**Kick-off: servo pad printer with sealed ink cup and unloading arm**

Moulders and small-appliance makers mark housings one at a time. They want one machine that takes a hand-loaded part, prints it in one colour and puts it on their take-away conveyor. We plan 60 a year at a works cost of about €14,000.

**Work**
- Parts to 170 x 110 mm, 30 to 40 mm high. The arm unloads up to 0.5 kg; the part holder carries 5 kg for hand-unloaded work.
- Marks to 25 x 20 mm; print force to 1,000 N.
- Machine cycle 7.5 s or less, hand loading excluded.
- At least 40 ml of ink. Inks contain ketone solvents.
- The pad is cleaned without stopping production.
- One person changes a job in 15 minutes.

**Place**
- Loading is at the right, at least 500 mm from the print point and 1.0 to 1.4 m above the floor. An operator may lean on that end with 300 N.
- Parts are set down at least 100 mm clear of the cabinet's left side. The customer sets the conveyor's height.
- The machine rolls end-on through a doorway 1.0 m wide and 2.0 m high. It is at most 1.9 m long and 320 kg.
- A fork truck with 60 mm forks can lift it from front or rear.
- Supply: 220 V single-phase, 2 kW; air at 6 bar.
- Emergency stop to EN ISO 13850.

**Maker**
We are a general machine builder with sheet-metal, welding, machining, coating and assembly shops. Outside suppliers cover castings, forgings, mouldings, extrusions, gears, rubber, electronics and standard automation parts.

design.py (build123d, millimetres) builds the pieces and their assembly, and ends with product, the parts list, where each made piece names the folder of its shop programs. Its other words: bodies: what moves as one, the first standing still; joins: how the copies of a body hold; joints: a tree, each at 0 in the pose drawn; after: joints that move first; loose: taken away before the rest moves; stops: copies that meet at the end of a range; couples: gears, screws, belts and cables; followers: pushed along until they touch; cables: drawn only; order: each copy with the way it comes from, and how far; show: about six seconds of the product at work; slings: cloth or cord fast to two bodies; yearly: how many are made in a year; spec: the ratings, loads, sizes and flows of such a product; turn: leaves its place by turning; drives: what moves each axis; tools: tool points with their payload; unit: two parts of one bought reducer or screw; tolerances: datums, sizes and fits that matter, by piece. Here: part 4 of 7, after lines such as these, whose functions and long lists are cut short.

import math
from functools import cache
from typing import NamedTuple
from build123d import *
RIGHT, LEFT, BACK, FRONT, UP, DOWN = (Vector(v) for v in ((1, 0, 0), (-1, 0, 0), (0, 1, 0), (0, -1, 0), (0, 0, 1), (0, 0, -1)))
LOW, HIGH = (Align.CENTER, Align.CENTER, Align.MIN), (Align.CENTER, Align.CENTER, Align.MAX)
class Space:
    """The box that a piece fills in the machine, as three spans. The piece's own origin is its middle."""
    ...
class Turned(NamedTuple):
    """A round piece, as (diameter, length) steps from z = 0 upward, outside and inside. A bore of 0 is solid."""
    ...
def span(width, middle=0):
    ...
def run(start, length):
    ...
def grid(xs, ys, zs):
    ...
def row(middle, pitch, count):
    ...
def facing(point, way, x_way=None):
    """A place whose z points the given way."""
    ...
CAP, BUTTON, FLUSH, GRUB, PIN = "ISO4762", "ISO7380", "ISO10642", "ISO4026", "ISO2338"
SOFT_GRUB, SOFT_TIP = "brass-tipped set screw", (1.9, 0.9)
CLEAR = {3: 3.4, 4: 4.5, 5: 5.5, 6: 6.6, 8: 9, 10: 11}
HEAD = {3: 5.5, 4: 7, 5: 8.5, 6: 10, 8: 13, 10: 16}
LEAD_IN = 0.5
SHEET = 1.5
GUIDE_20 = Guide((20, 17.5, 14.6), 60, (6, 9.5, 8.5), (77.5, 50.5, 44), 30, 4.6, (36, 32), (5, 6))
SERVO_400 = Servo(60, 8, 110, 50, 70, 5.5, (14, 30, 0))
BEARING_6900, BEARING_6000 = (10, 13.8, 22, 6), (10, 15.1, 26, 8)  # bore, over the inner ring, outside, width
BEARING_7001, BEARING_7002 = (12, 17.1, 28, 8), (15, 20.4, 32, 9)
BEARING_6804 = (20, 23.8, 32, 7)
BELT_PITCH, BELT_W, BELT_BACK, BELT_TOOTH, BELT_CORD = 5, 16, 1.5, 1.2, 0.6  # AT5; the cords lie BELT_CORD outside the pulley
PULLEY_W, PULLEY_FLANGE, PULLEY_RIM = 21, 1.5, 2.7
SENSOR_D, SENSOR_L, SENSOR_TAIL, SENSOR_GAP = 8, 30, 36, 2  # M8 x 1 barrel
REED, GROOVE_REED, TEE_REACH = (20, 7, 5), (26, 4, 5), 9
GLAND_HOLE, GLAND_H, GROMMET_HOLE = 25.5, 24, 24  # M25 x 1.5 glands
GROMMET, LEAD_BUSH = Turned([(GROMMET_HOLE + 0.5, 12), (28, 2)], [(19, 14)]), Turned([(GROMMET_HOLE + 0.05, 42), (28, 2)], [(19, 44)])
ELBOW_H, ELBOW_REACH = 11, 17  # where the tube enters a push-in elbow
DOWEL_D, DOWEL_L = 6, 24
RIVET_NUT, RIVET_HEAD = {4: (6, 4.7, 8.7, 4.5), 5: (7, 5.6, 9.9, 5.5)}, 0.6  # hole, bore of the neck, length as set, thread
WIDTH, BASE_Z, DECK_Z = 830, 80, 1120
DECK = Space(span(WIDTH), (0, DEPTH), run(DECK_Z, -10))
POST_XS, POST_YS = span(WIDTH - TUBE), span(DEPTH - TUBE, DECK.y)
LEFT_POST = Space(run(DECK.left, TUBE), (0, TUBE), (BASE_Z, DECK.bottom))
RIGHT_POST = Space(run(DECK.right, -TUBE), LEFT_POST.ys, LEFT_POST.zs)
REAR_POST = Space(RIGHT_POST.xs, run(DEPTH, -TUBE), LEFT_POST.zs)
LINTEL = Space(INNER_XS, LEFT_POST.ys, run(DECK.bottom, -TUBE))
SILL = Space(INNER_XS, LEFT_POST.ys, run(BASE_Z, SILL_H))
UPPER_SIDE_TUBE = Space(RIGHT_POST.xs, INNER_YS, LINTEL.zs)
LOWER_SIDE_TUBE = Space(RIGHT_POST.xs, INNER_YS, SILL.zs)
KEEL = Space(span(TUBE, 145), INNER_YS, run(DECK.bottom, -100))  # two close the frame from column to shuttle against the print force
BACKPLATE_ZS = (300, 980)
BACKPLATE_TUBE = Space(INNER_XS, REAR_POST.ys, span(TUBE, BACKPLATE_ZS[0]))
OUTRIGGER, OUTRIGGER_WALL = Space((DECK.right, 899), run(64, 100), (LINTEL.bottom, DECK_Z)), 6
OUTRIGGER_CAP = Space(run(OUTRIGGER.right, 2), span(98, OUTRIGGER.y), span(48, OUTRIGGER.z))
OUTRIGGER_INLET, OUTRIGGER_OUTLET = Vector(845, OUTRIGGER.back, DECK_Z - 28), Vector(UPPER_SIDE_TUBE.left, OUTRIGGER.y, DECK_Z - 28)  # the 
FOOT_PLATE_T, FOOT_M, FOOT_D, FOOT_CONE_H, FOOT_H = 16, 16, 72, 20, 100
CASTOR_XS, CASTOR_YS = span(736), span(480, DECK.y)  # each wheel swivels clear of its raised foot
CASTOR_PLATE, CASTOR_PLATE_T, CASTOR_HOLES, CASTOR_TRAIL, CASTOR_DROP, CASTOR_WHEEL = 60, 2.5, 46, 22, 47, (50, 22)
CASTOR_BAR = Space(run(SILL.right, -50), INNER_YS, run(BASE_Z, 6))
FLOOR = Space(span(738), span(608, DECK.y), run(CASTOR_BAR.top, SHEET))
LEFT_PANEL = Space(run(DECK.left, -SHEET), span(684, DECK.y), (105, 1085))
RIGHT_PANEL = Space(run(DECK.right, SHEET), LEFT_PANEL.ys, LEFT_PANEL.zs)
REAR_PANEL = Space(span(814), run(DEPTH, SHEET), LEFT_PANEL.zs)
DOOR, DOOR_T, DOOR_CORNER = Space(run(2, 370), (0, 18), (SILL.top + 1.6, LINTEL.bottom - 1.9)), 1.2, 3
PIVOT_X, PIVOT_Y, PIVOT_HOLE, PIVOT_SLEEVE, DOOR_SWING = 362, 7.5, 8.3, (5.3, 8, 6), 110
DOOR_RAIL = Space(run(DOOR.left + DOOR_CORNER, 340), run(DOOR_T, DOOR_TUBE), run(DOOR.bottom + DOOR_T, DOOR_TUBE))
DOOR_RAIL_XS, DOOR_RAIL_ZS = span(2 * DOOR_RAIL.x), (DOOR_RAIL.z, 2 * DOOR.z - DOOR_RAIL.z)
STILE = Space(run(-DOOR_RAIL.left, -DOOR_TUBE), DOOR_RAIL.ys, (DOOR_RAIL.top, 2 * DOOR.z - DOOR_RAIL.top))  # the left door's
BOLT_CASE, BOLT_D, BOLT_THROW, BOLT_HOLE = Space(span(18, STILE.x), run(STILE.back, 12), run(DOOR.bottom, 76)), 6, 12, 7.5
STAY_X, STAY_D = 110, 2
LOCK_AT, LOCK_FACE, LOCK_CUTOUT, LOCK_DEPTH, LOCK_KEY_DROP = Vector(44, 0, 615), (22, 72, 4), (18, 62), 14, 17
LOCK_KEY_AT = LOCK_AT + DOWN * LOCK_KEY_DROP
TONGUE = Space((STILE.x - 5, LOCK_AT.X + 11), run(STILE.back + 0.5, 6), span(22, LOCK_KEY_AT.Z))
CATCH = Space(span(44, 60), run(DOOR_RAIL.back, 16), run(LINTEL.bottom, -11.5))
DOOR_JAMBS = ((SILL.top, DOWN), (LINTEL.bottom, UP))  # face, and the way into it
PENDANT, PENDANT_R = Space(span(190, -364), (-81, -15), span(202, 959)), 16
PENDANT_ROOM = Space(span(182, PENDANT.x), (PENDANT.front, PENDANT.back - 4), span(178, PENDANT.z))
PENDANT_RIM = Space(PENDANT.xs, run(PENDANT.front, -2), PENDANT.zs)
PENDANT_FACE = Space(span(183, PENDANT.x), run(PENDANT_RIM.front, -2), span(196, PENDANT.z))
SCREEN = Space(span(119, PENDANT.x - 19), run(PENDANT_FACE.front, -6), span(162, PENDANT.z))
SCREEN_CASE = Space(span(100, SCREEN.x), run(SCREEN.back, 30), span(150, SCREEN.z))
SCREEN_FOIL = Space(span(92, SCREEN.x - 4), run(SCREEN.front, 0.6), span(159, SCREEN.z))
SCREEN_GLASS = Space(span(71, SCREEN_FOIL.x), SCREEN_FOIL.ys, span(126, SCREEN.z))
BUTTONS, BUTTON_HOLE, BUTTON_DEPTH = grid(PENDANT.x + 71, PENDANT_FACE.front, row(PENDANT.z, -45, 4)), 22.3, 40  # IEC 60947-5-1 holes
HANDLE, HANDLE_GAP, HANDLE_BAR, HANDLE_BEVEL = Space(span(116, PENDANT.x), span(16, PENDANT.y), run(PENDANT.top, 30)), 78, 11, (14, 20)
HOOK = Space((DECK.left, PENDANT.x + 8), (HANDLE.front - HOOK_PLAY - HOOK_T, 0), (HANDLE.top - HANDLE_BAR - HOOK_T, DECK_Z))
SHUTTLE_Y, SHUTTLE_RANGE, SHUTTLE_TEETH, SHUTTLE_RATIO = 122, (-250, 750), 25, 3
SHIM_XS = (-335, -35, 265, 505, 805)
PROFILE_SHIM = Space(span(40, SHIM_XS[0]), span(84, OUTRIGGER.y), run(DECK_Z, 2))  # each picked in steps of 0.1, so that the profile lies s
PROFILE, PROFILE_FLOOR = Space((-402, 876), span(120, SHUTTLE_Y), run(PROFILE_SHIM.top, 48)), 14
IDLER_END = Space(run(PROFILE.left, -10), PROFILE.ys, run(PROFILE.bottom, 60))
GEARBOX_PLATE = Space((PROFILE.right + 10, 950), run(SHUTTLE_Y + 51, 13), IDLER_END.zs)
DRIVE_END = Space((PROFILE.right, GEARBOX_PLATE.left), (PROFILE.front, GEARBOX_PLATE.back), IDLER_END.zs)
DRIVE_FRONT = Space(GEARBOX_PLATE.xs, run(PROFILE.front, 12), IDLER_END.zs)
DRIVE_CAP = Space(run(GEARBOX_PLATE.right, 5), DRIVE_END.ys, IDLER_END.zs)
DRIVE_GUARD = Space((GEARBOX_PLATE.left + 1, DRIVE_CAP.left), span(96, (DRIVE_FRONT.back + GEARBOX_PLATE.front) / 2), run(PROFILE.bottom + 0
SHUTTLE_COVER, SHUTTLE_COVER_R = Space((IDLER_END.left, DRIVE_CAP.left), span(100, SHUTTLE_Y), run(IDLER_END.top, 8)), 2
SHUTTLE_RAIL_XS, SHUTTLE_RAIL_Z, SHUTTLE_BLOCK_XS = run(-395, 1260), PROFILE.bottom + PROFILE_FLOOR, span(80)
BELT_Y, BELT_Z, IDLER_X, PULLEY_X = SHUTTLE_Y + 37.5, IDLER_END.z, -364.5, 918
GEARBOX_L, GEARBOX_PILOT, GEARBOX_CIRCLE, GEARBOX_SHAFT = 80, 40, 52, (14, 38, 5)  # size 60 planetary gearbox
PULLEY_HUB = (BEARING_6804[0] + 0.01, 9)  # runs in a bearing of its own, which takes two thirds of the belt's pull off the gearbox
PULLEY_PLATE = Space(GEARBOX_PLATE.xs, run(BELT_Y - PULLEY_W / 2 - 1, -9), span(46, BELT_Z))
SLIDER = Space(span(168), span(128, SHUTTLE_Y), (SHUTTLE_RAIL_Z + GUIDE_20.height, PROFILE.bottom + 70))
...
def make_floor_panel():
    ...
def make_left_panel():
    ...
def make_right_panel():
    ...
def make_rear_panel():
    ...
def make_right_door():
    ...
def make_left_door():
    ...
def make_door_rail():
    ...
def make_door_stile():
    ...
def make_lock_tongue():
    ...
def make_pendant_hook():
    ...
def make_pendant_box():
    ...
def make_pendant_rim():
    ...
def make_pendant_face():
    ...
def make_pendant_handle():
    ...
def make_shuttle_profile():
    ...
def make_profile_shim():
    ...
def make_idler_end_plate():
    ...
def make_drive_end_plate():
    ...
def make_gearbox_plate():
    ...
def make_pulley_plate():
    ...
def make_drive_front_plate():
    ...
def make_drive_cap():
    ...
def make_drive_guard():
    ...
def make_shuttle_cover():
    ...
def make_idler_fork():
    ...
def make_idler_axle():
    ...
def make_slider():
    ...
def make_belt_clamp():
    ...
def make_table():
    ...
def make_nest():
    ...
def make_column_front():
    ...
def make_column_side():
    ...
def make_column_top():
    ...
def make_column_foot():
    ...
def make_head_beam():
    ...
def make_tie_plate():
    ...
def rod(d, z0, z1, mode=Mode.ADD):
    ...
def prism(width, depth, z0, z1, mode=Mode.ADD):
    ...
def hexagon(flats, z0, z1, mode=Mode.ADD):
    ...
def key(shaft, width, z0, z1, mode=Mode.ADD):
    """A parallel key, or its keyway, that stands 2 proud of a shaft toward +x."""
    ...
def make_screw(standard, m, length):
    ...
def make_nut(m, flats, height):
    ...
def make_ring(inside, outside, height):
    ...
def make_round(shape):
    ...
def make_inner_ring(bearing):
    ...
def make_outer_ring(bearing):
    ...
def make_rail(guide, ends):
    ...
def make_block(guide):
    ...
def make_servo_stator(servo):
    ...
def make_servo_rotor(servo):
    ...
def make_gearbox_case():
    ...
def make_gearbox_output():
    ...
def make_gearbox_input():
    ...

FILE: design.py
def make_pad_screw_key():
    with BuildPart() as part:
        key(PAD_SCREW.outside[-1][0], 4, PAD_SCREW.length - 20, PAD_SCREW.length - 2)
    return part.part


def make_ball_nut(sizes, circle):
    d, body, length, flange, flats = sizes
    with BuildPart() as nut:
        rod(flange, 0, NUT_FLANGE_T)
        prism(flange, flats, 0, NUT_FLANGE_T, Mode.INTERSECT)
        rod(body - 0.04, NUT_FLANGE_T - length, 0)
        Hole(d / 2)
        with PolarLocations(circle / 2, 4, 45):
            Hole(CLEAR[5] / 2)
    return nut.part


def make_pulley(teeth, shaft, key_w, hub=None):
    """An AT5 pulley with two flanges. Without a key it is an idler, with a bearing seat at each end."""
    r, half = pulley_radius(teeth), PULLEY_W / 2
    with BuildPart() as pulley:
        with BuildSketch():
            Circle(r)
            with PolarLocations(r, teeth):
                Rectangle(2 * BELT_TOOTH + 0.2, 3.4, mode=Mode.SUBTRACT)
        extrude(amount=half - PULLEY_FLANGE, both=True)
        for z in (-half, half - PULLEY_FLANGE):
            rod(2 * (r + PULLEY_RIM), z, z + PULLEY_FLANGE)
        if hub:
            rod(hub[0], half, half + hub[1])
            chamfer(pulley.edges().sort_by(Axis.Z)[-1], LEAD_IN)
        Hole(shaft / 2)
        if key_w:
            key(shaft, key_w, -half, half, Mode.SUBTRACT)
            bore(Vector(), [(0, 0, 0)], RIGHT, 4, r + 1)
        else:
            for seat in ((-half, -IDLER_SHIM[2] / 2), (IDLER_SHIM[2] / 2, half)):
                rod(BEARING_6900[2] - 0.01, *seat, Mode.SUBTRACT)
    return pulley.part


def make_belt(teeth, centres, first_tooth):
    """An AT5 belt round two like pulleys, the first at the origin. Teeth are drawn on the straight runs only"""
    r = pulley_radius(teeth)
    xs = [first_tooth + k * BELT_PITCH for k in range(int((centres - first_tooth - 7) // BELT_PITCH) + 1)]
    upper = [(0, r), *[(x + dx, r - dy) for x in xs for dx, dy in ((-1.7, 0), (-1.25, BELT_TOOTH), (1.25, BELT_TOOTH), (1.7, 0))], (centres, r)]
    with BuildLine() as inside:
        add(Wire.make_polygon(upper, close=False))
        ThreePointArc((centres, r), (centres + r, 0), (centres, -r))
        add(Wire.make_polygon([(x, -y) for x, y in upper[::-1]], close=False))
        ThreePointArc((0, -r), (-r, 0), (0, r))
    with BuildSketch() as back:
        with Locations((centres / 2, 0)):
            SlotCenterToCenter(centres, 2 * (r + BELT_BACK))
    with BuildPart() as belt:
        extrude(Face(back.wire(), [inside.wire()]), BELT_W, dir=UP, clean=False)
    return belt.part


def make_buffer(length):
    with BuildPart() as buffer:
        rod(BUFFER_D, 0, length)
        fillet(buffer.edges().sort_by(Axis.Z)[-1], 2)
        rod(5, -8, 0)
    return buffer.part


def make_absorber_body():
    with BuildPart() as body:
        rod(ABSORBER_D, -ABSORBER_L, 0)
        rod(3.1, -10, 0, Mode.SUBTRACT)
        rod(5, -13.5 - ABSORBER_STROKE, -10, Mode.SUBTRACT)
        prism(1.2, ABSORBER_D, -ABSORBER_L, 1.5 - ABSORBER_L, Mode.SUBTRACT)
    return body.part


def make_absorber_rod():
    with BuildPart() as plunger:
        rod(3, -10, ABSORBER_STROKE)
        rod(4.9, -13, -10)
    return plunger.part


def make_chain_end():
    with BuildPart() as link:
        Box(*CHAIN_MOVING_END.size)
        boss(CHAIN_MOVING_END, Space(span(CHAIN_ROOM[0], CHAIN_X), CHAIN_MOVING_END.ys, span(CHAIN_ROOM[1], CHAIN_ZS[1])), Mode.SUBTRACT)
        tapped(CHAIN_MOVING_END, "Chain screw", wall=CHAIN_FLOOR)
    return link.part


def make_sensor():
    with BuildPart() as sensor:
        rod(SENSOR_D, 0, SENSOR_L)
        rod(6, SENSOR_L, SENSOR_TAIL)
    return sensor.part


def make_reed_switch():
    with BuildPart() as switch:
        Box(*REED, align=LOW)
        Hole(CLEAR[3] / 2)
    return switch.part


def make_groove_switch():
    with BuildPart() as switch:
        Box(*GROOVE_REED, align=LOW)
        with Locations((3 - GROOVE_REED[0] / 2, 0, GROOVE_REED[2])):  # the clamping screw's socket
            Hole(1.2, 1)
    return switch.part


def make_band_switch():
    with BuildPart() as switch:
        rod(18.5, -4, 4)
        with Locations((-11, 0, 0)):
            Box(*REED[::-1])
        Hole(17.3 / 2)
    return switch.part


def make_elbow(tube):
    with BuildPart() as elbow:
        rod(5, -4, 0)
        rod(9, 0, 17)
        rod(6, 17, 22)  # the throttle's needle
        with Locations(facing((0, 0, ELBOW_H), RIGHT)):
            rod(tube + 2.6, 0, ELBOW_REACH)
            rod(tube + 0.2, 0, ELBOW_REACH, Mode.SUBTRACT)
        rod(2.5, -4, ELBOW_H, Mode.SUBTRACT)
    return elbow.part


def make_tee(tube):
    with BuildPart() as tee:
        rod(max(tube + 2.4, 7.4), -TEE_REACH, TEE_REACH)
        with Locations(facing((0, 0, 0), RIGHT)):
            rod(7, 0, TEE_REACH)
            rod(4.2, 0, TEE_REACH, Mode.SUBTRACT)
        Hole(tube / 2 + 0.15)
    return tee.part


def make_tube_clip():
    r, bend, upper = CLIP_RISE - CLIP_T / 2, CLIP_BEND + CLIP_T / 2, SCREWS["Stay screw"].grip - CLIP_T / 2  # to the middle of the band
    fall = math.degrees(math.asin((CLIP_RISE - upper - bend) / (r + bend)))
    x = (r + bend) * math.cos(math.radians(fall))
    with BuildPart() as clip:
        with BuildLine(Plane.XZ) as band:
            Line((CLIP_END, CLIP_T / 2), (0, CLIP_T / 2))
            CenterArc((0, CLIP_RISE), r, -90, -270 - fall)
            CenterArc((x, upper + bend), bend, 180 - fall, 90 + fall)
            Line((x, upper), (CLIP_END, upper))
        with BuildSketch(Plane((CLIP_END, 0, CLIP_T / 2), x_dir=BACK, z_dir=LEFT)):
            Rectangle(CLIP_W, CLIP_T)
        sweep(path=band.line)
        with Locations((CLIP_REACH, 0)):
            Hole(CLIP_HOLE / 2)
        fillet(clip.edges().filter_by(Axis.Z).group_by(Axis.X)[-1], 0.4 * CLIP_W)
        with BuildSketch(Plane.YZ):  # the rubber liner is drawn in one with the band
            with Locations((0, CLIP_T / 2)):
                Rectangle(LINER_W, CLIP_T / 2 + LINER_T, align=(Align.CENTER, Align.MIN))
        revolve(axis=Axis((0, 0, CLIP_RISE), BACK), revolution_arc=LINER_ARC)
    return clip.part


def make_plate_cylinder():
    with BuildPart() as body:
        rod(17.3, -PUSH_BODY_L, 0)
        for z in (-14, -PUSH_BODY_L):
            rod(20, z, z + 14)
        rod(16, 0, 16)
        rod(16, -24 - PLATE_STROKE - 2 * PUSH_SPARE, -14, Mode.SUBTRACT)
        rod(6.1, -14, 16, Mode.SUBTRACT)
        bore(Vector(), grid(10, 0, [CYLINDER_BRACKET.back - port.Y for port in PUSH_PORTS]), LEFT, 5, 5)
    return body.part


def make_plate_piston():
    face = -14 - PUSH_SPARE - PLATE_STROKE
    with BuildPart() as piston:
        rod(6, face, PUSH_ROD_L)
        rod(15.9, face - 10, face)
    return piston.part


def make_rodless_cylinder():
    with BuildPart() as body:
        with Locations((0, 0, RODLESS_SLIDER.z - RODLESS.z)):
            Cylinder(RODLESS_TUBE / 2, RODLESS.width, rotation=(0, 90, 0))
        for x in RODLESS_CAP_XS:
            boss(RODLESS, Space(span(RODLESS_CAP, x), RODLESS.ys, RODLESS.zs))
        bore(RODLESS.at, RODLESS_PORTS, DOWN, 5, 6)
        clearance(RODLESS, "Traverse cylinder screw")
        tapped(RODLESS, "Reed switch screw")
    return body.part


def make_rodless_slider():
    with BuildPart() as slider:
        Box(*RODLESS_SLIDER.size)
        chamfer(slider.edges().filter_by(Axis.X), 2)
        Cylinder(RODLESS_TUBE / 2 + 0.15, RODLESS_SLIDER.width, rotation=(0, 90, 0), mode=Mode.SUBTRACT)
        tapped(RODLESS_SLIDER, "Upper link screw")
    return slider.part


def make_lift_cylinder():
    with BuildPart() as body:
        Box(*LIFT_CYLINDER.size)
        chamfer(body.edges().filter_by(Axis.Z), 2.5)
        with GridLocations(LIFT_GROOVE_XS[1] - LIFT_GROOVE_XS[0], LIFT_CYLINDER.depth, 2, 2):  # grooves for switches
            Box(GROOVE_REED[1], 2 * LIFT_GROOVE_DEPTH, LIFT_CYLINDER.height, mode=Mode.SUBTRACT)
        rod(20, *span(LIFT_STROKE + PISTON_ROD.outside[1][1]), Mode.SUBTRACT)
        Hole(PISTON_ROD.outside[0][0] / 2 + 0.05)
        bore(LIFT_CYLINDER.at, LIFT_PORTS, LEFT, 5, 6)
        tapped(LIFT_CYLINDER, "Lift cylinder screw")
    return body.part


def make_ball_bush(sizes):
    shaft, body, length, flange, flange_t, circle, m = sizes
    with BuildPart() as bush:
        prism(flange, flange, -flange_t, 0)
        chamfer(bush.edges().filter_by(Axis.Z), flange / 12)
        rod(body - 0.02, 0, length - flange_t)
        Hole(shaft / 2 + 0.02)
        with PolarLocations(circle / 2, 4, 45):
            Hole(CLEAR[m] / 2)
            rod(HEAD[m] + 0.5, -flange_t, m + 0.2 - flange_t, Mode.SUBTRACT)
    return bush.part


def make_suction_stem():
    with BuildPart() as stem:
        rod(6, -SUCKER_DROP, SUCKER_RISE - SUCKER_BARB)
        rod(4.5, SUCKER_RISE - SUCKER_BARB, SUCKER_RISE)  # nipple for 6 x 4 tube
        hexagon(9, -SUCKER_DROP, 9 - SUCKER_DROP)
        rod(5, -SUCKER_DROP, 6 - SUCKER_DROP, Mode.SUBTRACT)
        Hole(1.25)
    return stem.part


def make_suction_cup():
    with BuildPart() as cup:
        with BuildSketch(Plane.XZ):
            Polygon((1.1, 4.5), (1.1, -6), (5.6, -9), (3, -13), (7, -SUCKER_H), (7.5, -SUCKER_H), (7.5, 0.5 - SUCKER_H), (4.4, -13), (7, -9), (4.5, -5), (4.5, 0), (2.5, 0), (2.5, 4.5), align=None)
        revolve(axis=Axis.Z)
    return cup.part


def make_doctor_ring():
    outside, inside, height = DOCTOR_RING[0] / 2, DOCTOR_RING[1] / 2, DOCTOR_RING[2]
    with BuildPart() as ring:
        with BuildSketch(Plane.XZ):  # bevelled from both sides to a land of 0.2
            Polygon((inside, height), (inside, 3), (outside - 1.2, 0), (outside - 1, 0), (outside, 2), (outside, height), align=None)
        revolve(axis=Axis.Z)
    return ring.part


def make_o_ring(inside, cord):
    with BuildPart() as ring:
        Torus((inside + cord) / 2, cord / 2)
    return ring.part


def make_socket_headed(shape, flats):
    with BuildPart() as screw:
        revolve(half_section(shape), Axis.Z)
        hexagon(flats, shape.length - flats, shape.length, Mode.SUBTRACT)
    return screw.part

def make_knurled_screw(m, length, head, head_h):
    with BuildPart() as screw:
        rod(head, 0, head_h)
        chamfer(screw.edges().sort_by(Axis.Z)[-1], head / 16)
        with PolarLocations(0.56 * head, 8):
            Hole(head / 10)
        rod(m, -length, 0)
    return screw.part


def make_tape_motor():
    with BuildPart() as motor:
        boss(TAPE_MOTOR, Space(TAPE_MOTOR.xs, run(TAPE_MOTOR.front, 42), TAPE_MOTOR.zs))
        fillet(motor.edges().filter_by(Axis.Y), 5)
        Cylinder(TAPE_MOTOR.width / 2 - 2, TAPE_MOTOR.depth, rotation=(90, 0, 0))
        bore(TAPE_MOTOR.at, [SPOOL_AT], BACK, SPOOL.inside[0][0] + 0.1, 45)
        bore(TAPE_MOTOR.at, [SPOOL_AT + BACK * 24.9], BACK, 31, 10.2)
        tapped(TAPE_MOTOR, "Tape motor screw")
    return motor.part


def make_tape_motor_shaft():
    with BuildPart() as shaft:
        rod(SPOOL.inside[0][0] - 0.02, -44, 24)
        rod(30, -35, -25)
        with Locations((0, SPOOL_FLAT + 2, 0)):
            prism(10, 4, -1, 24, Mode.SUBTRACT)
    return shaft.part


def make_tape():
    """The free run of tape: from under the roll, over both guides, to the top of the spool."""
    def slope(a, ra, b, rb):  # of the tangent that has two circles on its left (radius below 0: on its right)
        return math.atan2(b[1] - a[1], b[0] - a[0]) - math.asin((rb - ra) / math.dist(a, b))

    def on(middle, r, angle):
        return middle[0] + r * math.sin(angle), middle[1] - r * math.cos(angle)

    roll, spool = (ROLL_BRACKET.x, ROLL_Z - PLATEN.top), (SPOOL_AT.X, SPOOL_AT.Z - PLATEN.top)
    first, last = [(x, TAPE_GUIDE_Z - PLATEN.top) for x in TAPE_GUIDE_XS]
    r_roll, r_guide, r_spool = (ROLL_D + TAPE_T) / 2, -(TAPE_GUIDE.d + TAPE_T) / 2, -(WOUND_D + TAPE_T) / 2
    rise, fall = slope(roll, r_roll, first, r_guide), slope(last, r_guide, spool, r_spool)
    with BuildPart() as tape:
        with BuildSketch(Plane.XZ):
            with BuildLine():
                Line(on(roll, r_roll, rise), on(first, r_guide, rise))
                ThreePointArc(*[on(first, r_guide, angle) for angle in (rise, rise / 2, 0)])
                Line(on(first, r_guide, 0), on(last, r_guide, 0))
                ThreePointArc(*[on(last, r_guide, angle) for angle in (0, fall / 2, fall)])
                Line(on(last, r_guide, fall), on(spool, r_spool, fall))
            trace(line_width=TAPE_T)
        extrude(amount=TAPE_W / 2, both=True)
    return tape.part


def make_levelling_foot():
    with BuildPart() as foot:
        rod(FOOT_D, 0, 3)
        with Locations((0, 0, 3)):
            Cone(FOOT_D / 2, 11, FOOT_CONE_H - 3, align=LOW)
        for z in (FOOT_CONE_H, FOOT_CONE_H + 11):
            hexagon(22, z, z + 10)
        rod(FOOT_M, FOOT_CONE_H, FOOT_H)
    return foot.part


def make_castor_fork():
    width = CASTOR_WHEEL[1] + 2
    with BuildPart() as fork:
        with BuildSketch(Plane.XZ):
            Polygon((-16, -12), (CASTOR_TRAIL - 6, -CASTOR_DROP - 7), (CASTOR_TRAIL + 7, -CASTOR_DROP - 7), (CASTOR_TRAIL, -12), align=None)
        extrude(amount=width / 2 + 2.5, both=True)
        prism(2 * CASTOR_PLATE, width, -BASE_Z, -14.5, Mode.SUBTRACT)
        rod(44, -12, -CASTOR_PLATE_T)
        prism(CASTOR_PLATE, CASTOR_PLATE, -CASTOR_PLATE_T, 0)
        with GridLocations(CASTOR_HOLES, CASTOR_HOLES, 2, 2):
            Hole(3)
        with Locations((CASTOR_TRAIL, 0, -CASTOR_DROP)):
            Cylinder(4, width + 8, rotation=(90, 0, 0))
    return fork.part


def make_castor_wheel():
    with BuildPart() as wheel:
        with Locations((CASTOR_TRAIL, 0, -CASTOR_DROP)):
            Cylinder(CASTOR_WHEEL[0] / 2, CASTOR_WHEEL[1], rotation=(90, 0, 0))
            fillet(wheel.edges().filter_by(GeomType.CIRCLE), 2)
            Cylinder(4.05, CASTOR_WHEEL[1], rotation=(90, 0, 0), mode=Mode.SUBTRACT)
    return wheel.part


def make_rivet_nut(m):
    """As set, flush with the wall. The collar that folds out behind the wall is left off"""
    hole, neck, length, thread_l = RIVET_NUT[m]
    with BuildPart() as nut:
        rod(hole, 0, length)
        Cone(hole / 2 + RIVET_HEAD, hole / 2, RIVET_HEAD, align=LOW)
        rod(neck, 0, length - thread_l, Mode.SUBTRACT)
        Hole(m / 2)
    return nut.part


def make_bolt_case():
    with BuildPart() as case:
        Box(*BOLT_CASE.size)
        fillet(case.edges().filter_by(Axis.Z).group_by(Axis.Y)[-1], 3)
        bore(BOLT_CASE.at, [(BOLT_CASE.x, BOLT_CASE.y, BOLT_CASE.bottom)], UP, BOLT_D + 0.2, 46)
        boss(BOLT_CASE, Space(span(4.2, BOLT_CASE.x), (BOLT_CASE.y, BOLT_CASE.back), run(BOLT_CASE.z + 2, -BOLT_THROW - 4)), Mode.SUBTRACT)
        clearance(BOLT_CASE, "Bolt screw")
    return case.part


def make_bolt():
    with BuildPart() as bolt:
        rod(BOLT_D, 1 - BOLT_THROW - BOLT_CASE.height / 2, 6 - BOLT_THROW)
        chamfer(bolt.edges().sort_by(Axis.Z)[0], 1.5)
        with Locations(facing((0, 0, -BOLT_THROW), BACK)):
            rod(4, 0, 8)
            rod(10, 8, 16)
    return bolt.part


def make_door_stay(sign):
    """A cord with an eye at each end. It hangs in a loop behind the shut door, and is taut when the door has swung open."""
    pivot, anchor = Vector(sign * PIVOT_X, PIVOT_Y, 0), Vector(sign * STAY_X, CATCH.y, LINTEL.bottom - STAY_D / 2)
    eye = Vector(sign * DOOR_RAIL.x, DOOR_RAIL.back + STAY_D / 2, DOOR_RAIL_ZS[1])
    length, end = (pivot + (eye - pivot).rotate(Axis.Z, sign * DOOR_SWING) - anchor).length, eye - anchor
    drop = (length - abs(end.X) - end.Z) / 2 + 6
    with BuildPart() as stay:
        with BuildLine() as rope:
            FilletPolyline((sign * 4, 0, 0), (sign * 20, 0, 0), (sign * 20, 0, -drop), (end.X, end.Y, -drop), end + DOWN * 4, radius=10)
        with BuildSketch(Plane.YZ.offset(sign * 4)):
            Circle(STAY_D / 2 - 0.05)
        sweep(path=rope.line)
        for place in (Location(), facing(end, BACK)):
            with Locations(place):
                rod(11, *span(STAY_D))
                rod(CLEAR[5], *span(STAY_D), Mode.SUBTRACT)
    return stay.part


def make_lock_body():
    width, height, proud = LOCK_FACE
    with BuildPart() as lock:
        with BuildSketch():
            SlotOverall(height, width, rotation=90)
        extrude(amount=proud)
        chamfer(lock.edges().group_by(Axis.Z)[-1], 1.5)
        with BuildSketch():
            SlotOverall(LOCK_CUTOUT[1] - 0.6, LOCK_CUTOUT[0] - 0.6, rotation=90)
        extrude(amount=-LOCK_DEPTH)
        with BuildSketch(Plane.XY.offset(proud)):  # the seam round the flush handle
            with Locations((0, -5)):
                SlotOverall(56, 15.5, rotation=90)
                SlotOverall(54, 13.5, rotation=90, mode=Mode.SUBTRACT)
        extrude(amount=-2, mode=Mode.SUBTRACT)
        with Locations((0, -LOCK_KEY_DROP)):
            Hole(5.05)
            rod(13.1, -8.1, -3.9, Mode.SUBTRACT)
        with Locations((0, SCREWS["Lock screw"].entries[0][0].Z - LOCK_AT.Z)):
            rod(4, -LOCK_DEPTH, 8 - LOCK_DEPTH, Mode.SUBTRACT)
    return lock.part


def make_lock_barrel():
    with BuildPart() as barrel:
        rod(10, -TONGUE.front, LOCK_FACE[2] + 0.5)
        rod(13, -8, -4)
        rod(13, -TONGUE.front, -LOCK_DEPTH - 0.2)
        prism(8, 8, 0.2 - TONGUE.back, -TONGUE.front)
        prism(1.4, 6.5, 0, 2 * LOCK_FACE[2], Mode.SUBTRACT)
        rod(4, -TONGUE.back, 7 - TONGUE.front, Mode.SUBTRACT)
    return barrel.part


def make_lock_clamp():
    with BuildPart() as clamp:
        prism(LOCK_CUTOUT[0] + 6, 20, -LOCK_DEPTH - 2, -DOOR_T)
        prism(LOCK_CUTOUT[0] + 1, 20, -LOCK_DEPTH, 0, Mode.SUBTRACT)
        Hole(CLEAR[4] / 2)
    return clamp.part


def make_door_catch():
    with BuildPart() as catch:
        Box(*CATCH.size)
        fillet(catch.edges().filter_by(Axis.Z), 3)
        clearance(CATCH, "Catch screw")
    return catch.part


def make_gland(thread, way):
    with BuildPart() as gland:
        rod(thread + 6, 6, GLAND_H)
        fillet(gland.edges().sort_by(Axis.Z)[-1], 2.5)
        hexagon(thread + 7, 0, 6)
        rod(thread, -16, 0)
        Hole(way / 2)
    return gland.part


def make_touch_screen():
    with BuildPart() as screen:
        Box(*SCREEN.size)
        fillet(screen.edges().filter_by(Axis.Y), 4)
        boss(SCREEN, SCREEN_CASE)
        boss(SCREEN, SCREEN_FOIL, Mode.SUBTRACT)
        tapped(SCREEN, "Screen screw", wall=5)
    return screen.part


def make_screen_foil():
    with BuildPart() as foil:
        Box(*SCREEN_FOIL.size)
        boss(SCREEN_FOIL, SCREEN_GLASS, Mode.SUBTRACT)
    return foil.part


def make_screen_glass():
    with BuildPart() as glass:
        Box(*SCREEN_GLASS.size)
    return glass.part


def make_button_bezel():
    with BuildPart() as bezel:
        rod(26, 0, 10)
        chamfer(bezel.edges().sort_by(Axis.Z)[-1], 1.5)
        rod(22, -12, 0)
        rod(19, 4, 10, Mode.SUBTRACT)
    return bezel.part


def make_button_cap(grip=0):
    with BuildPart() as cap:
        rod(19, 4, 11)
        fillet(cap.edges().sort_by(Axis.Z)[-1], 1)
        if grip:
            with Locations(Rotation(0, 0, 40)):
                prism(5, 16, 11, 11 + grip)
    return cap.part


def make_stop_head():
    with BuildPart() as head:
        rod(32, 20, 33)
        fillet(head.edges().sort_by(Axis.Z)[-1], 5)
        with PolarLocations(20, 8, 20):  # flutes to twist it by
            rod(10, 20, 33, Mode.SUBTRACT)
        rod(19, 4, 20)
    return head.part


def make_contact_block(panel, width, height, depth):
    with BuildPart() as block:
        rod(28, -13, -panel)
        prism(width, height, -depth, -13)
        rod(22, -12.5, 0, Mode.SUBTRACT)
    return block.part


def make_isolator_knob():
    with BuildPart() as knob:
        prism(48, 48, 0, ISOLATOR_PLATE_T)
        fillet(knob.edges().filter_by(Axis.Z), 4)
        with GridLocations(ISOLATOR_HOLES, ISOLATOR_HOLES, 2, 2):
            Hole(CLEAR[4] / 2)
        rod(34, ISOLATOR_PLATE_T, 12)
        prism(8, 32, 12, 26)
        rod(21.6, -12, 0)
    return knob.part


def make_isolator_switch():
    with BuildPart() as switch:
        prism(44, 44, -64, -SHEET)
        rod(22, -12.5, 0, Mode.SUBTRACT)
        with GridLocations(ISOLATOR_HOLES, ISOLATOR_HOLES, 2, 2):
            rod(4, -10, 0, Mode.SUBTRACT)
    return switch.part


def make_din_rail():
    with BuildPart() as rail:
        boss(DIN_RAIL, Space(DIN_RAIL.xs, DIN_RAIL.ys, span(27, DIN_RAIL.z)))
        boss(DIN_RAIL, Space(DIN_RAIL.xs, run(DIN_RAIL.front, 1), DIN_RAIL.zs))
        boss(DIN_RAIL, Space(DIN_RAIL.xs, (DIN_RAIL.front, DIN_RAIL.back - 1), span(25, DIN_RAIL.z)), Mode.SUBTRACT)
        clearance(DIN_RAIL, "DIN rail screw", sunk=False)
    return rail.part


def make_rail_device(device, poles):
    """A case whose foot clips round the rail, with a row of screw terminals above and below."""
    shoulder = device.front + 14
    with BuildPart() as case:
        boss(device, Space(device.xs, (shoulder, device.back), device.zs))
        boss(device, Space(device.xs, (device.front, shoulder), span(device.height - 32, device.z)))
        boss(device, Space(device.xs, run(DIN_RAIL.front, 1), DIN_RAIL.zs), Mode.SUBTRACT)
        boss(device, Space(device.xs, DIN_RAIL.ys, span(DIN_RAIL.height - 4, device.z)), Mode.SUBTRACT)
        bore(device.at, grid(row(device.x, device.width / poles, poles), shoulder, span(device.height - 16, device.z)), BACK, 4, 5)
    return case.part


def make_wiring_duct():
    with BuildPart() as duct:
        Box(*DUCT.size)
        boss(DUCT, Space(DUCT.xs, (DUCT.front, DUCT.back - 2), span(DUCT.height - 3, DUCT.z)), Mode.SUBTRACT)
        with Locations(*grid(row(0, DUCT_PITCH, int(DUCT.width // DUCT_PITCH) - 1), 0, 0)):
            Box(12, DUCT.depth - 12, DUCT.height, mode=Mode.SUBTRACT)
        clearance(DUCT, "Duct screw", sunk=False)
    return duct.part


def make_duct_lid():
    with BuildPart() as lid:
        prism(DUCT.width, DUCT.height + 3, -4, SHEET)
        prism(DUCT.width, DUCT.height, -4, 0, Mode.SUBTRACT)
    return lid.part


def make_panel_device(device, fins=0):
    """A case with a mounting ear above and below."""
    with BuildPart() as case:
        boss(device, Space(device.xs, device.ys, span(device.height - 20, device.z)))
        boss(device, Space(device.xs, run(device.back, -SCREWS["Driver screw"].grip), device.zs))
        for y in row(device.y + 15, 9, fins):
            boss(device, Space(run(device.right, -14), span(6, y), device.zs), Mode.SUBTRACT)
        if fins:  # display window and sockets
            for z, height in DRIVER_SOCKETS:
                boss(device, Space(span(24, device.x), run(device.front, 1), span(height, device.z + z)), Mode.SUBTRACT)
        clearance(device, "Driver screw", sunk=False)
    return case.part


def make_valve_manifold():
    width, depth, height = VALVE
    with BuildPart() as manifold:
        Box(*MANIFOLD.size)
        for x in VALVE_XS:
            boss(MANIFOLD, Space(span(width, x), run(MANIFOLD.front, -depth), run(MANIFOLD.bottom, height)))
        for point, tube in zip(VALVE_PORTS, (6, 6, 4, 4, 6, 6, 6)):  # the vacuum's valve has one outlet
            bore(MANIFOLD.at, [point], BACK, tube + 0.2, 10)
        bore(MANIFOLD.at, [(MANIFOLD.left, MANIFOLD.y, MANIFOLD.z)], RIGHT, 8.2, MANIFOLD.width - 15 - DUCT_PITCH)  # feeds the three cylinders' valves
        bore(MANIFOLD.at, [VACUUM_SUPPLY_AT], UP, 6.2, 10)
        clearance(MANIFOLD, "Manifold screw")
    return manifold.part


def make_air_unit():
    half = AIR_UNIT.height / 2
    with BuildPart() as unit:
        Box(*AIR_UNIT.size)
        rod(34, half, half + 50)  # regulator knob
        rod(38, -half - 75, -half)  # filter bowl
        rod(9, -half - 90, -half - 75)  # drain
        with Locations(facing((-AIR_UNIT.width / 2, 0, 0), LEFT)):
            rod(38, 0, 22)  # gauge
        with Locations(facing((0, AIR_UNIT.depth / 2, 0), BACK)):
            rod(22, 0, 40)  # sleeve valve and inlet
            rod(8, 0, 40, Mode.SUBTRACT)
        with Locations(facing((AIR_UNIT.width / 2, 0, 0), RIGHT)):
            rod(14, 0, 14)
            rod(8.2, 0, 14, Mode.SUBTRACT)
        tapped(AIR_UNIT, "Air unit screw")
    return unit.part


def make_fan():
    with BuildPart() as fan:
        with BuildSketch(Plane.YZ):
            RectangleRounded(FAN.depth, FAN.height, 6)
            Circle(FAN.height / 2 - 3, mode=Mode.SUBTRACT)
            Circle(22)
            with PolarLocations(38, 7):
                Rectangle(40, 14)
        extrude(amount=FAN.width / 2, both=True)
        tapped(FAN, "Fan screw")
    return fan.part


def make_mains_plug():
    with BuildPart() as plug:
        revolve(half_section(PLUG), Axis.Z)
        with PolarLocations(10, 3, 90):
            prism(8, 1.8, PLUG.length, PLUG.length + 18)
    return plug.part


def make_standoff(m, length):
    with BuildPart() as standoff:
        hexagon({3: 5.5, 4: 7, 5: 8}[m], 0, length)
        rod(m, -2 * m, 0)
        rod(m, length - 2 * m, length, Mode.SUBTRACT)
    return standoff.part


def make_earth_bar():
    with BuildPart() as bar:
        Box(*EARTH_BAR.size)
        bore(EARTH_BAR.at, grid(EARTH_XS, EARTH_BAR.y, EARTH_BAR.top), DOWN, 4.4, EARTH_BAR.height)
        with Locations(*[facing(point - EARTH_BAR.at, FRONT) for point in grid(EARTH_XS, EARTH_BAR.front, EARTH_BAR.z)]):
            rod(6.5, 0, 3)  # clamping screws
        clearance(EARTH_BAR, "Earth bar screw")
    return bar.part


def make_earth_lug():
    with BuildPart() as lug:
        rod(10, 0, LUG_T)
        with Locations((0, -10, 0)):
            prism(5, 14, 0, LUG_T)
        with Locations((0, -14, 0)):
            prism(5, 8, 0, 5)
        Hole(CLEAR[5] / 2)
    return lug.part


# ================================================================ where the copies stand
def at_points(points, way=UP, x_way=None):
    return [facing(point, way, x_way) for point in points]


def both_sides(piece):
    """A piece on the right, and the same turned round on the left."""
    return [piece.place, Location((-piece.x, piece.y, piece.z), (0, 0, 180))]


SHUTTLE_MOTOR_PLACE = facing((PULLEY_X, GEARBOX_PLATE.back + GEARBOX_L, BELT_Z), FRONT)
GEARBOX_PLACE = facing((PULLEY_X, GEARBOX_PLATE.back, BELT_Z), FRONT)
CARRIAGE_MOTOR_PLACE = facing((FEED_X, DRIVE_BLOCK.back, FEED_Z), FRONT)
PAD_MOTOR_PLACE = Location((0, PAD_MOTOR_Y, BRIDGE.bottom))
FLOATING_BEARING_PLACE = facing((FEED_X, TIE_PLATE.back, FEED_Z), FRONT)
DOOR_PIVOTS = [facing(point, -way) for point, way in SCREWS["Door pivot screw"].entries]
BOLTS = [BOLT_CASE.place, Location((BOLT_CASE.x, BOLT_CASE.y, 2 * DOOR.z - BOLT_CASE.z), (0, 180, 0))]
EARTHS = EARTH_STUDS + FRAME_EARTHS + DOOR_EARTHS
ELBOWS = [facing(*place) for place in zip(PUSH_PORTS + RODLESS_PORTS + LIFT_PORTS, (RIGHT, RIGHT, UP, UP, RIGHT, RIGHT), (BACK, DOWN, LEFT, BACK, UP, BACK))]
CASTORS = [facing(point, UP, trail) for point, trail in zip(grid(CASTOR_XS, CASTOR_YS, BASE_Z), (BACK, FRONT, FRONT, FRONT))]
IDLER_BEARINGS = at_points(grid(IDLER_X, row(BELT_Y - BEARING_6900[3] / 2, IDLER_PITCH, 2), BELT_Z), BACK)
FEED_BEARINGS = at_points(grid(FEED_X, run(BEARING_CAP.back, BEARING_7001[3]), FEED_Z), BACK)
PAD_BEARINGS = at_points(grid(0, PAD_Y, run(PAD_BEARING_Z, BEARING_7002[3])))
GLANDS = [(PENDANT_GLAND_AT, LEFT, PENDANT_ROOM.left - PENDANT.left), (PANEL_GLAND_AT, LEFT, SHEET), *[(point, LEFT, SHEET) for point in HOOD_GLANDS], *[(point, UP, DECK.height) for point in DECK_GLANDS]]
# Each sensor's face, the way to its tail, and the place of its lock nut.
SENSORS = [*[(point + FRONT * 5.5, BACK, facing(point, BACK)) for point in SHUTTLE_SENSORS],
           *[(face, DOWN, Location((face.X, face.Y, MOTOR_DECK.top))) for face in HEAD_SENSORS],
           (PAD_SENSOR_AT, BACK, facing((PAD_SENSOR_AT.X, CARRIAGE_WEB.front, PAD_SENSOR_AT.Z), FRONT)),
           (TAPE_SENSOR_AT, BACK, facing(TAPE_SENSOR_AT + BACK * ROLL_BRACKET.depth, BACK))]
PULLEY_BEARING_PLACE = facing((PULLEY_X, BELT_Y - PULLEY_W / 2 - PULLEY_HUB[1], BELT_Z), BACK)

PLACES = {
    "Rear post": [REAR_POST.place, Location((-REAR_POST.x, REAR_POST.y, REAR_POST.z), (0, 0, 90))],
    "Keel": both_sides(KEEL),
    "Backplate tube": at_points(grid(0, BACKPLATE_TUBE.y, BACKPLATE_ZS)),
    "Lower side tube": both_sides(LOWER_SIDE_TUBE),
    "Castor bar": both_sides(CASTOR_BAR),
    "Foot plate": at_points(grid(POST_XS, POST_YS, BASE_Z)),
    "Levelling foot": at_points(grid(POST_XS, POST_YS, 0)),
    "Castor fork": CASTORS,
    "Castor wheel": CASTORS,
    "Door rail": at_points(grid(DOOR_RAIL_XS, DOOR_RAIL.y, DOOR_RAIL_ZS)),
    "Door stile": at_points(grid((STILE.x, -STILE.x), STILE.y, STILE.z)),
    "Door catch": [facing(Vector(x, CATCH.y, z) - way * CATCH.height / 2, UP) for x in span(2 * CATCH.x) for z, way in DOOR_JAMBS],
    "Bolt case": BOLTS,
    "Door bolt": BOLTS,
    "Pivot sleeve": DOOR_PIVOTS,
    "Door washer": DOOR_PIVOTS,
    "Pendant handle": [HANDLE.place, Location((HANDLE.x, HANDLE.y, 2 * PENDANT.z - HANDLE.z), (0, 180, 0))],
    "Button contacts": at_points(BUTTONS[1:], FRONT),
    "Conduit gland": [facing(point, way) for point, way, _ in GLANDS],
    "Conduit gland nut": [facing(point - way * wall, -way) for point, way, wall in GLANDS],
    "Lead gland": at_points([point + DOWN * DECK.height for point in LEAD_GLANDS], DOWN, BACK),
    "Lead gland nut": at_points(LEAD_GLANDS, UP, BACK),
    "Lead grommet": [facing(point - way * GROMMET.outside[0][1], way) for point, way in ((DECK_GROMMET_AT, UP), (OUTRIGGER_INLET, BACK))],
    "Profile shim": at_points(grid(SHIM_XS, PROFILE_SHIM.y, PROFILE_SHIM.z)),
    "Shuttle block": at_points(grid(SHUTTLE_BLOCK_XS, SHUTTLE_Y, SHUTTLE_RAIL_Z)),
    "Idler bearing inner ring": IDLER_BEARINGS,
    "Idler bearing outer ring": IDLER_BEARINGS,
    "Idler shim": at_points(grid(IDLER_X, row(BELT_Y - IDLER_SHIM[2] / 2, IDLER_PITCH, 3), BELT_Z), BACK),
    "Shuttle buffer": [facing(point - way * post, -way) for (point, way), post in zip(SHUTTLE_BUFFERS, (BUFFER_POST_L, 0))],
    "Cover glide": at_points(grid(GLIDE_XS, SHUTTLE_Y, SLIDER_CORE.top - GLIDE_SEAT[1])),
    "Proximity switch": [facing(face, way) for face, way, _ in SENSORS[:-1]],
    "Sensor nut": [nut for _, _, nut in SENSORS]  # two more lock the shock absorbers
                  + [facing(Vector(nose.X, y, nose.Z) - way * ABSORBER_POST.depth / 2, -way) for (nose, way), y in zip(ABSORBERS, ABSORBER_POST_YS)],
    "Nest dowel": at_points([point + DOWN * TABLE.height for point in NEST_DOWELS]),
    "Column side": at_points(grid((-COLUMN_SIDE.x, COLUMN_SIDE.x), COLUMN_SIDE.y, COLUMN_SIDE.z)),
    "Column foot": both_sides(COLUMN_FOOT)[::-1],
    "Head beam": at_points(grid(HEAD_BEAM_XS, HEAD_BEAM.y, HEAD_BEAM.z)),
    "Head dowel": [facing(point - way * HEAD_DOWELS.grip, way) for point, way in HEAD_DOWELS.entries],
    "Chain end": [Location(CHAIN_FIXED_END.at, (0, 180, 0)), CHAIN_MOVING_END.place],
    "Head rail": at_points(grid(HEAD_BEAM_XS, sum(HEAD_RAIL_YS) / 2, HEAD_BEAM.top), UP, BACK),
    "Head block": at_points(grid(HEAD_BEAM_XS, HEAD_BLOCK_YS, HEAD_BEAM.top), UP, BACK),
    "Head buffer": [facing(point, -way) for point, way in HEAD_BUFFERS],
    "Feed bearing inner ring": FEED_BEARINGS,
    "Feed bearing outer ring": FEED_BEARINGS,
    "Pad bearing inner ring": PAD_BEARINGS,
    "Pad bearing outer ring": PAD_BEARINGS,
    "Rod washer": [facing((PUSH_X, ROD_SLEEVE_Y + ROD_SLEEVE.length, PUSH_Z), BACK)]  # four more span the bridge's slots under the pad motor's nuts
                  + at_points([mouth for mouth, _ in SCREWS["Pad motor screw"].entries]),
    "Pad motor nut": at_points([mouth + UP * ROD_WASHER[2] for mouth, _ in SCREWS["Pad motor screw"].entries], UP, BACK),
    "Guard post": at_points(GUARD_POSTS),
    "Pad ball bush": at_points(grid(ROD_XS, PAD_Y, GUIDE_PLATE.bottom)),
    "Guide rod": at_points(grid(ROD_XS, PAD_Y, CROSS_PLATE.top - ROD_RECESS)),
    "Pad bumper": at_points(grid(ROD_XS, PAD_Y, CROSS_PLATE.top)),
    "Shelf leg": at_points(grid(0, SHELF_LEG_YS, SHELF_LEG.z)),
    "Plate block": at_points(grid(0, PLATE_BLOCK_YS, SHELF.top), UP, BACK),
    "Plate clip": both_sides(PLATE_CLIP),
    "Register pin": at_points([point + UP * 2 for point in REGISTER_PINS], DOWN),
    "Absorber post": at_points(grid(ABSORBER_POST.x, ABSORBER_POST_YS, ABSORBER_POST.z)),
    "Absorber body": [facing(nose, way) for nose, way in ABSORBERS],

    "Absorber rod": [facing(nose - way * pushed, way) for (nose, way), pushed in zip(ABSORBERS, (0, ABSORBER_STROKE))],
    "Plate clamping screw": at_points(PLATE_SPINDLE_TIPS, RIGHT),
    "Magnet": [Location((0, CUP_Y, MAGNET_Z)) * place for place in PolarLocations(MAGNET_CIRCLE / 2, MAGNETS)] + at_points(PLATE_MAGNETS, DOWN),
    "Cup pin": at_points(grid(0, CUP_PIN_YS, CUP_ARM.top - CUP_PIN.outside[0][1])),
    "Thumb screw": [facing(point + way * (CUP_PIN.outside[0][0] / 2 + THUMB_SCREW[1]), way) for point, way in THUMB_SCREWS],
    "Hub ring": at_points(grid(ROLL_BRACKET.x, span(26, PAD_Y), ROLL_Z), FRONT),
    "Throttle elbow": ELBOWS[:4],
    "Lift elbow": ELBOWS[4:],
    "Band switch": at_points(PLATE_REEDS, BACK),
    "Reed switch": at_points(TRAVERSE_REEDS, BACK),
    "Groove switch": at_points(LIFT_REEDS, BACK, UP),
    "Platen cheek": at_points(grid(0, CHEEK_YS, CHEEK.z)),
    "Tape guide": at_points(grid(TAPE_GUIDE_XS, PLATEN.front, TAPE_GUIDE_Z), BACK),
    "Arm post": at_points(grid(ARM_POST_XS, ARM_POST.y, ARM_POST.z)),
    "Arm end plate": at_points(grid(ARM_END_XS, ARM_END.y, ARM_END.z)),
    "Arm block": at_points(grid(ARM_BLOCK_XS, ARM_BEAM.y, ARM_BEAM.bottom), DOWN),
    "Tube clip": [facing(point + beside * CLIP_REACH, way, -beside) for point, way, beside in TUBE_CLIPS],
    "Lift ball bush": at_points(grid(ARM_X, LIFT_ROD_YS, ARM_NOSE.bottom)),
    "Lift rod": at_points(grid(ARM_X, LIFT_ROD_YS, TOOL_BAR.top)),
    "Suction stem": at_points(SUCKERS),
    "Stem nut": at_points(SUCKERS, DOWN) + at_points([point + UP * TOOL_PLATE.height for point in SUCKERS]),
    "Suction cup": at_points([point + DOWN * SUCKER_DROP for point in SUCKERS]),
    "Vacuum tee": [facing(point, *ways) for point, ways in zip(TEES[:2], TEE_WAYS)],
    "Wiring duct": at_points(grid(0, DUCT.y, DUCT_ZS)),
    "Duct lid": at_points(grid(0, DUCT.front, DUCT_ZS), FRONT),
    "Servo driver": at_points(grid(DRIVER_XS, DRIVER.y, DRIVER.z)),
    "Earth washer": [facing(point, way) for point, way, _ in EARTHS],
    "Earth lug": [facing(point + way * LOCK_WASHER_T, way, way.cross(tail)) for point, way, tail in EARTHS],
    "Earth nut": [facing(point + way * (LOCK_WASHER_T + LUG_T), way) for point, way, _ in EARTH_STUDS],
    **{f"Rivet nut M{m}": [facing(point, way) for point, way, _ in nuts] for m, nuts in RIVET_NUTS.items()},
    "Board standoff": at_points([point + BACK * STANDOFF_L for point in BOARD_HOLES], FRONT),
    **{name: [facing(point - way * (s.length if s.standard in (GRUB, SOFT_GRUB) else s.grip), -way) for point, way in s.entries] for name, s in SCREWS.items()},
}


def placed(name, piece):
    return [place * piece for place in PLACES[name]]


def screwed(name):
    return placed(name, make_screw(*SCREWS[name][:3]))


if __name__ == "__main__":
    assembly = Compound(children=[
        LEFT_POST.place * make_left_post(),  # Left post-1
        RIGHT_POST.place * make_right_post(),  # Right post-1
        *placed("Rear post", make_rear_post()),  # Rear post
        LINTEL.place * make_lintel(),  # Lintel-1
        SILL.place * make_sill(),  # Sill-1
        Location((0, REAR_POST.y, SILL.z)) * make_rear_sill(),  # Rear sill-1
        Location((0, REAR_POST.y, LINTEL.z)) * make_cross_tube(),  # Cross tube-1
        *placed("Keel", make_keel()),  # Keel
        *placed("Backplate tube", make_backplate_tube()),  # Backplate tube
        both_sides(UPPER_SIDE_TUBE)[1] * make_upper_side_tube(),  # Upper side tube-1
        UPPER_SIDE_TUBE.place * make_outrigger_side_tube(),  # Outrigger side tube-1
        *placed("Lower side tube", make_lower_side_tube()),  # Lower side tube
        OUTRIGGER.place * make_outrigger(),  # Outrigger-1
        OUTRIGGER_CAP.place * make_outrigger_cap(),  # Outrigger cap-1
        DECK.place * make_deck(),  # Deck-1
        *placed("Foot plate", make_foot_plate()),  # Foot plate
        *placed("Castor bar", make_castor_bar()),  # Castor bar
        *placed("Levelling foot", make_levelling_foot()),  # Levelling foot
        *placed("Castor fork", make_castor_fork()),  # Castor fork
        *placed("Castor wheel", make_castor_wheel()),  # Castor wheel
        FLOOR.place * make_floor_panel(),  # Floor panel-1
        LEFT_PANEL.place * make_left_panel(),  # Left panel-1
        RIGHT_PANEL.place * make_right_panel(),  # Right panel-1
        REAR_PANEL.place * make_rear_panel(),  # Rear panel-1
        DOOR.place * make_right_door(),  # Right door-1
        Location((-DOOR.x, DOOR.y, DOOR.z)) * make_left_door(),  # Left door-1
        *placed("Door rail", make_door_rail()),  # Door rail
        *placed("Door stile", make_door_stile()),  # Door stile
        *placed("Bolt case", make_bolt_case()),  # Bolt case
        *placed("Door bolt", make_bolt()),  # Door bolt
        Location((-STAY_X, CATCH.y, LINTEL.bottom - STAY_D / 2)) * make_door_stay(-1),  # Left door stay-1
        Location((STAY_X, CATCH.y, LINTEL.bottom - STAY_D / 2)) * make_door_stay(1),  # Right door stay-1
        *placed("Rivet nut M4", make_rivet_nut(4)),  # Rivet nut M4
        *placed("Rivet nut M5", make_rivet_nut(5)),  # Rivet nut M5
        *placed("Pivot sleeve", make_ring(*PIVOT_SLEEVE)),  # Pivot sleeve
        *placed("Door washer", make_ring(8.4, 15, DOOR.bottom - SILL.top)),  # Door washer
        *placed("Door catch", make_door_catch()),  # Door catch
        facing(LOCK_AT, FRONT) * make_lock_body(),  # Lock body-1
        facing(LOCK_KEY_AT, FRONT) * make_lock_barrel(),  # Lock barrel-1
        facing(SCREWS["Lock screw"].entries[0][0] + FRONT * LOCK_DEPTH, FRONT) * make_lock_clamp(),  # Lock clamp-1
        TONGUE.place * make_lock_tongue(),  # Lock tongue-1
        facing((LOCK_AT.X, TONGUE.back, TONGUE.z), BACK) * make_ring(4.3, 12, 1),  # Tongue washer-1
        HOOK.place * make_pendant_hook(),  # Pendant hook-1
        PENDANT.place * make_pendant_box(),  # Pendant box-1
        PENDANT_RIM.place * make_pendant_rim(),  # Pendant rim-1
        PENDANT_FACE.place * make_pendant_face(),  # Pendant face-1
        *placed("Pendant handle", make_pendant_handle()),  # Pendant handle
        SCREEN.place * make_touch_screen(),  # Touch screen-1
        SCREEN_FOIL.place * make_screen_foil(),  # Screen foil-1
        SCREEN_GLASS.place * make_screen_glass(),  # Screen glass-1
        facing(BUTTONS[0], FRONT) * make_button_bezel(),  # Emergency stop body-1
        facing(BUTTONS[0], FRONT) * make_stop_head(),  # Emergency stop head-1
        facing(BUTTONS[0], FRONT) * make_contact_block(PENDANT_FACE.depth, 20, 28, BUTTON_DEPTH),  # Emergency stop contacts-1
        facing(BUTTONS[1], FRONT) * make_button_bezel(),  # Start bezel-1
        facing(BUTTONS[2], FRONT) * make_button_bezel(),  # Reset bezel-1
        facing(BUTTONS[3], FRONT) * make_button_bezel(),  # Selector bezel-1
        *placed("Button contacts", make_contact_block(PENDANT_FACE.depth, 20, 28, BUTTON_DEPTH)),  # Button contacts
        facing(BUTTONS[1], FRONT) * make_button_cap(),  # Start button-1
        facing(BUTTONS[2], FRONT) * make_button_cap(),  # Reset button-1
        facing(BUTTONS[3], FRONT) * make_button_cap(grip=9),  # Selector knob-1
        *placed("Conduit gland", make_gland(25, 20)),  # Conduit gland
        *placed("Conduit gland nut", make_nut(25, 30, 5)),  # Conduit gland nut
        *placed("Lead gland", make_gland(25, 20.5)),  # Lead gland
        *placed("Lead gland nut", make_nut(25, 30, 5)),  # Lead gland nut
        *placed("Lead grommet", make_round(GROMMET)),  # Lead grommet
        facing(OUTRIGGER_OUTLET + RIGHT * LEAD_BUSH.outside[0][1], LEFT) * make_round(LEAD_BUSH),  # Lead bush-1
        *placed("Profile shim", make_profile_shim()),  # Profile shim
        PROFILE.place * make_shuttle_profile(),  # Shuttle profile-1
        IDLER_END.place * make_idler_end_plate(),  # Idler end plate-1
        DRIVE_END.place * make_drive_end_plate(),  # Drive end plate-1
        GEARBOX_PLATE.place * make_gearbox_plate(),  # Gearbox plate-1
        DRIVE_FRONT.place * make_drive_front_plate(),  # Drive front plate-1
        DRIVE_CAP.place * make_drive_cap(),  # Drive cap-1
        DRIVE_GUARD.place * make_drive_guard(),  # Drive guard-1
        SHUTTLE_COVER.place * make_shuttle_cover(),  # Shuttle cover-1
        Location((sum(SHUTTLE_RAIL_XS) / 2, SHUTTLE_Y, SHUTTLE_RAIL_Z)) * make_rail(GUIDE_20, SHUTTLE_RAIL_XS),  # Shuttle rail-1
        *placed("Shuttle block", make_block(GUIDE_20)),  # Shuttle block
        SLIDER.place * make_slider(),  # Slider-1
        BELT_CLAMP.place * make_belt_clamp(),  # Belt clamp-1
        facing((IDLER_X, BELT_Y + BELT_W / 2, BELT_Z), FRONT) * make_belt(SHUTTLE_TEETH, PULLEY_X - IDLER_X, BELT_PITCH + -IDLER_X % BELT_PITCH),  # Shuttle belt-1
        FORK.place * make_idler_fork(),  # Idler fork-1
        facing((IDLER_X, FORK.front, BELT_Z), BACK) * make_idler_axle(),  # Idler axle-1
        facing((IDLER_X, BELT_Y, BELT_Z), FRONT) * make_pulley(SHUTTLE_TEETH, IDLER_BORE, 0),  # Idler pulley-1
        *placed("Idler bearing inner ring", make_inner_ring(BEARING_6900)),  # Idler bearing inner ring
        *placed("Idler bearing outer ring", make_outer_ring(BEARING_6900)),  # Idler bearing outer ring
        *placed("Idler shim", make_ring(*IDLER_SHIM)),  # Idler shim
        facing((PULLEY_X, BELT_Y, BELT_Z), FRONT) * make_pulley(SHUTTLE_TEETH, *GEARBOX_SHAFT[::2], PULLEY_HUB),  # Shuttle pulley-1
        PULLEY_PLATE.place * make_pulley_plate(),  # Pulley plate-1
        PULLEY_BEARING_PLACE * make_inner_ring(BEARING_6804),  # Pulley bearing inner ring-1
        PULLEY_BEARING_PLACE * make_outer_ring(BEARING_6804),  # Pulley bearing outer ring-1
        GEARBOX_PLACE * make_gearbox_case(),  # Gearbox case-1
        GEARBOX_PLACE * make_gearbox_output(),  # Gearbox output-1
        GEARBOX_PLACE * make_gearbox_input(),  # Gearbox input-1
        SHUTTLE_MOTOR_PLACE * make_servo_stator(SERVO_400),  # Shuttle motor stator-1
        SHUTTLE_MOTOR_PLACE * make_servo_rotor(SERVO_400),  # Shuttle motor rotor-1
        *placed("Shuttle buffer", make_buffer(SHUTTLE_BUFFER_L)),  # Shuttle buffer
        facing(SHUTTLE_BUFFERS[0][0], RIGHT) * make_standoff(5, BUFFER_POST_L),  # Buffer post-1
        *placed("Cover glide", make_round(GLIDE)),  # Cover glide
        *placed("Proximity switch", make_sensor()),  # Proximity switch
        *placed("Sensor nut", make_nut(SENSOR_D, 13, 4)),  # Sensor nut
        TABLE.place * make_table(),  # Table-1
        NEST.place * make_nest(),  # Nest-1
        *placed("Nest dowel", make_round(Turned([(DOWEL_D, DOWEL_L)]))),  # Nest dowel
        COLUMN_FRONT.place * make_column_front(),  # Column front-1
        *placed("Column side", make_column_side()),  # Column side
        COLUMN_TOP.place * make_column_top(),  # Column top-1
        *placed("Column foot", make_column_foot()),  # Column foot
        *placed("Head beam", make_head_beam()),  # Head beam
        *placed("Head dowel", make_round(Turned([(DOWEL_D, HEAD_DOWELS.length)]))),  # Head dowel
        TIE_PLATE.place * make_tie_plate(),  # Tie plate-1
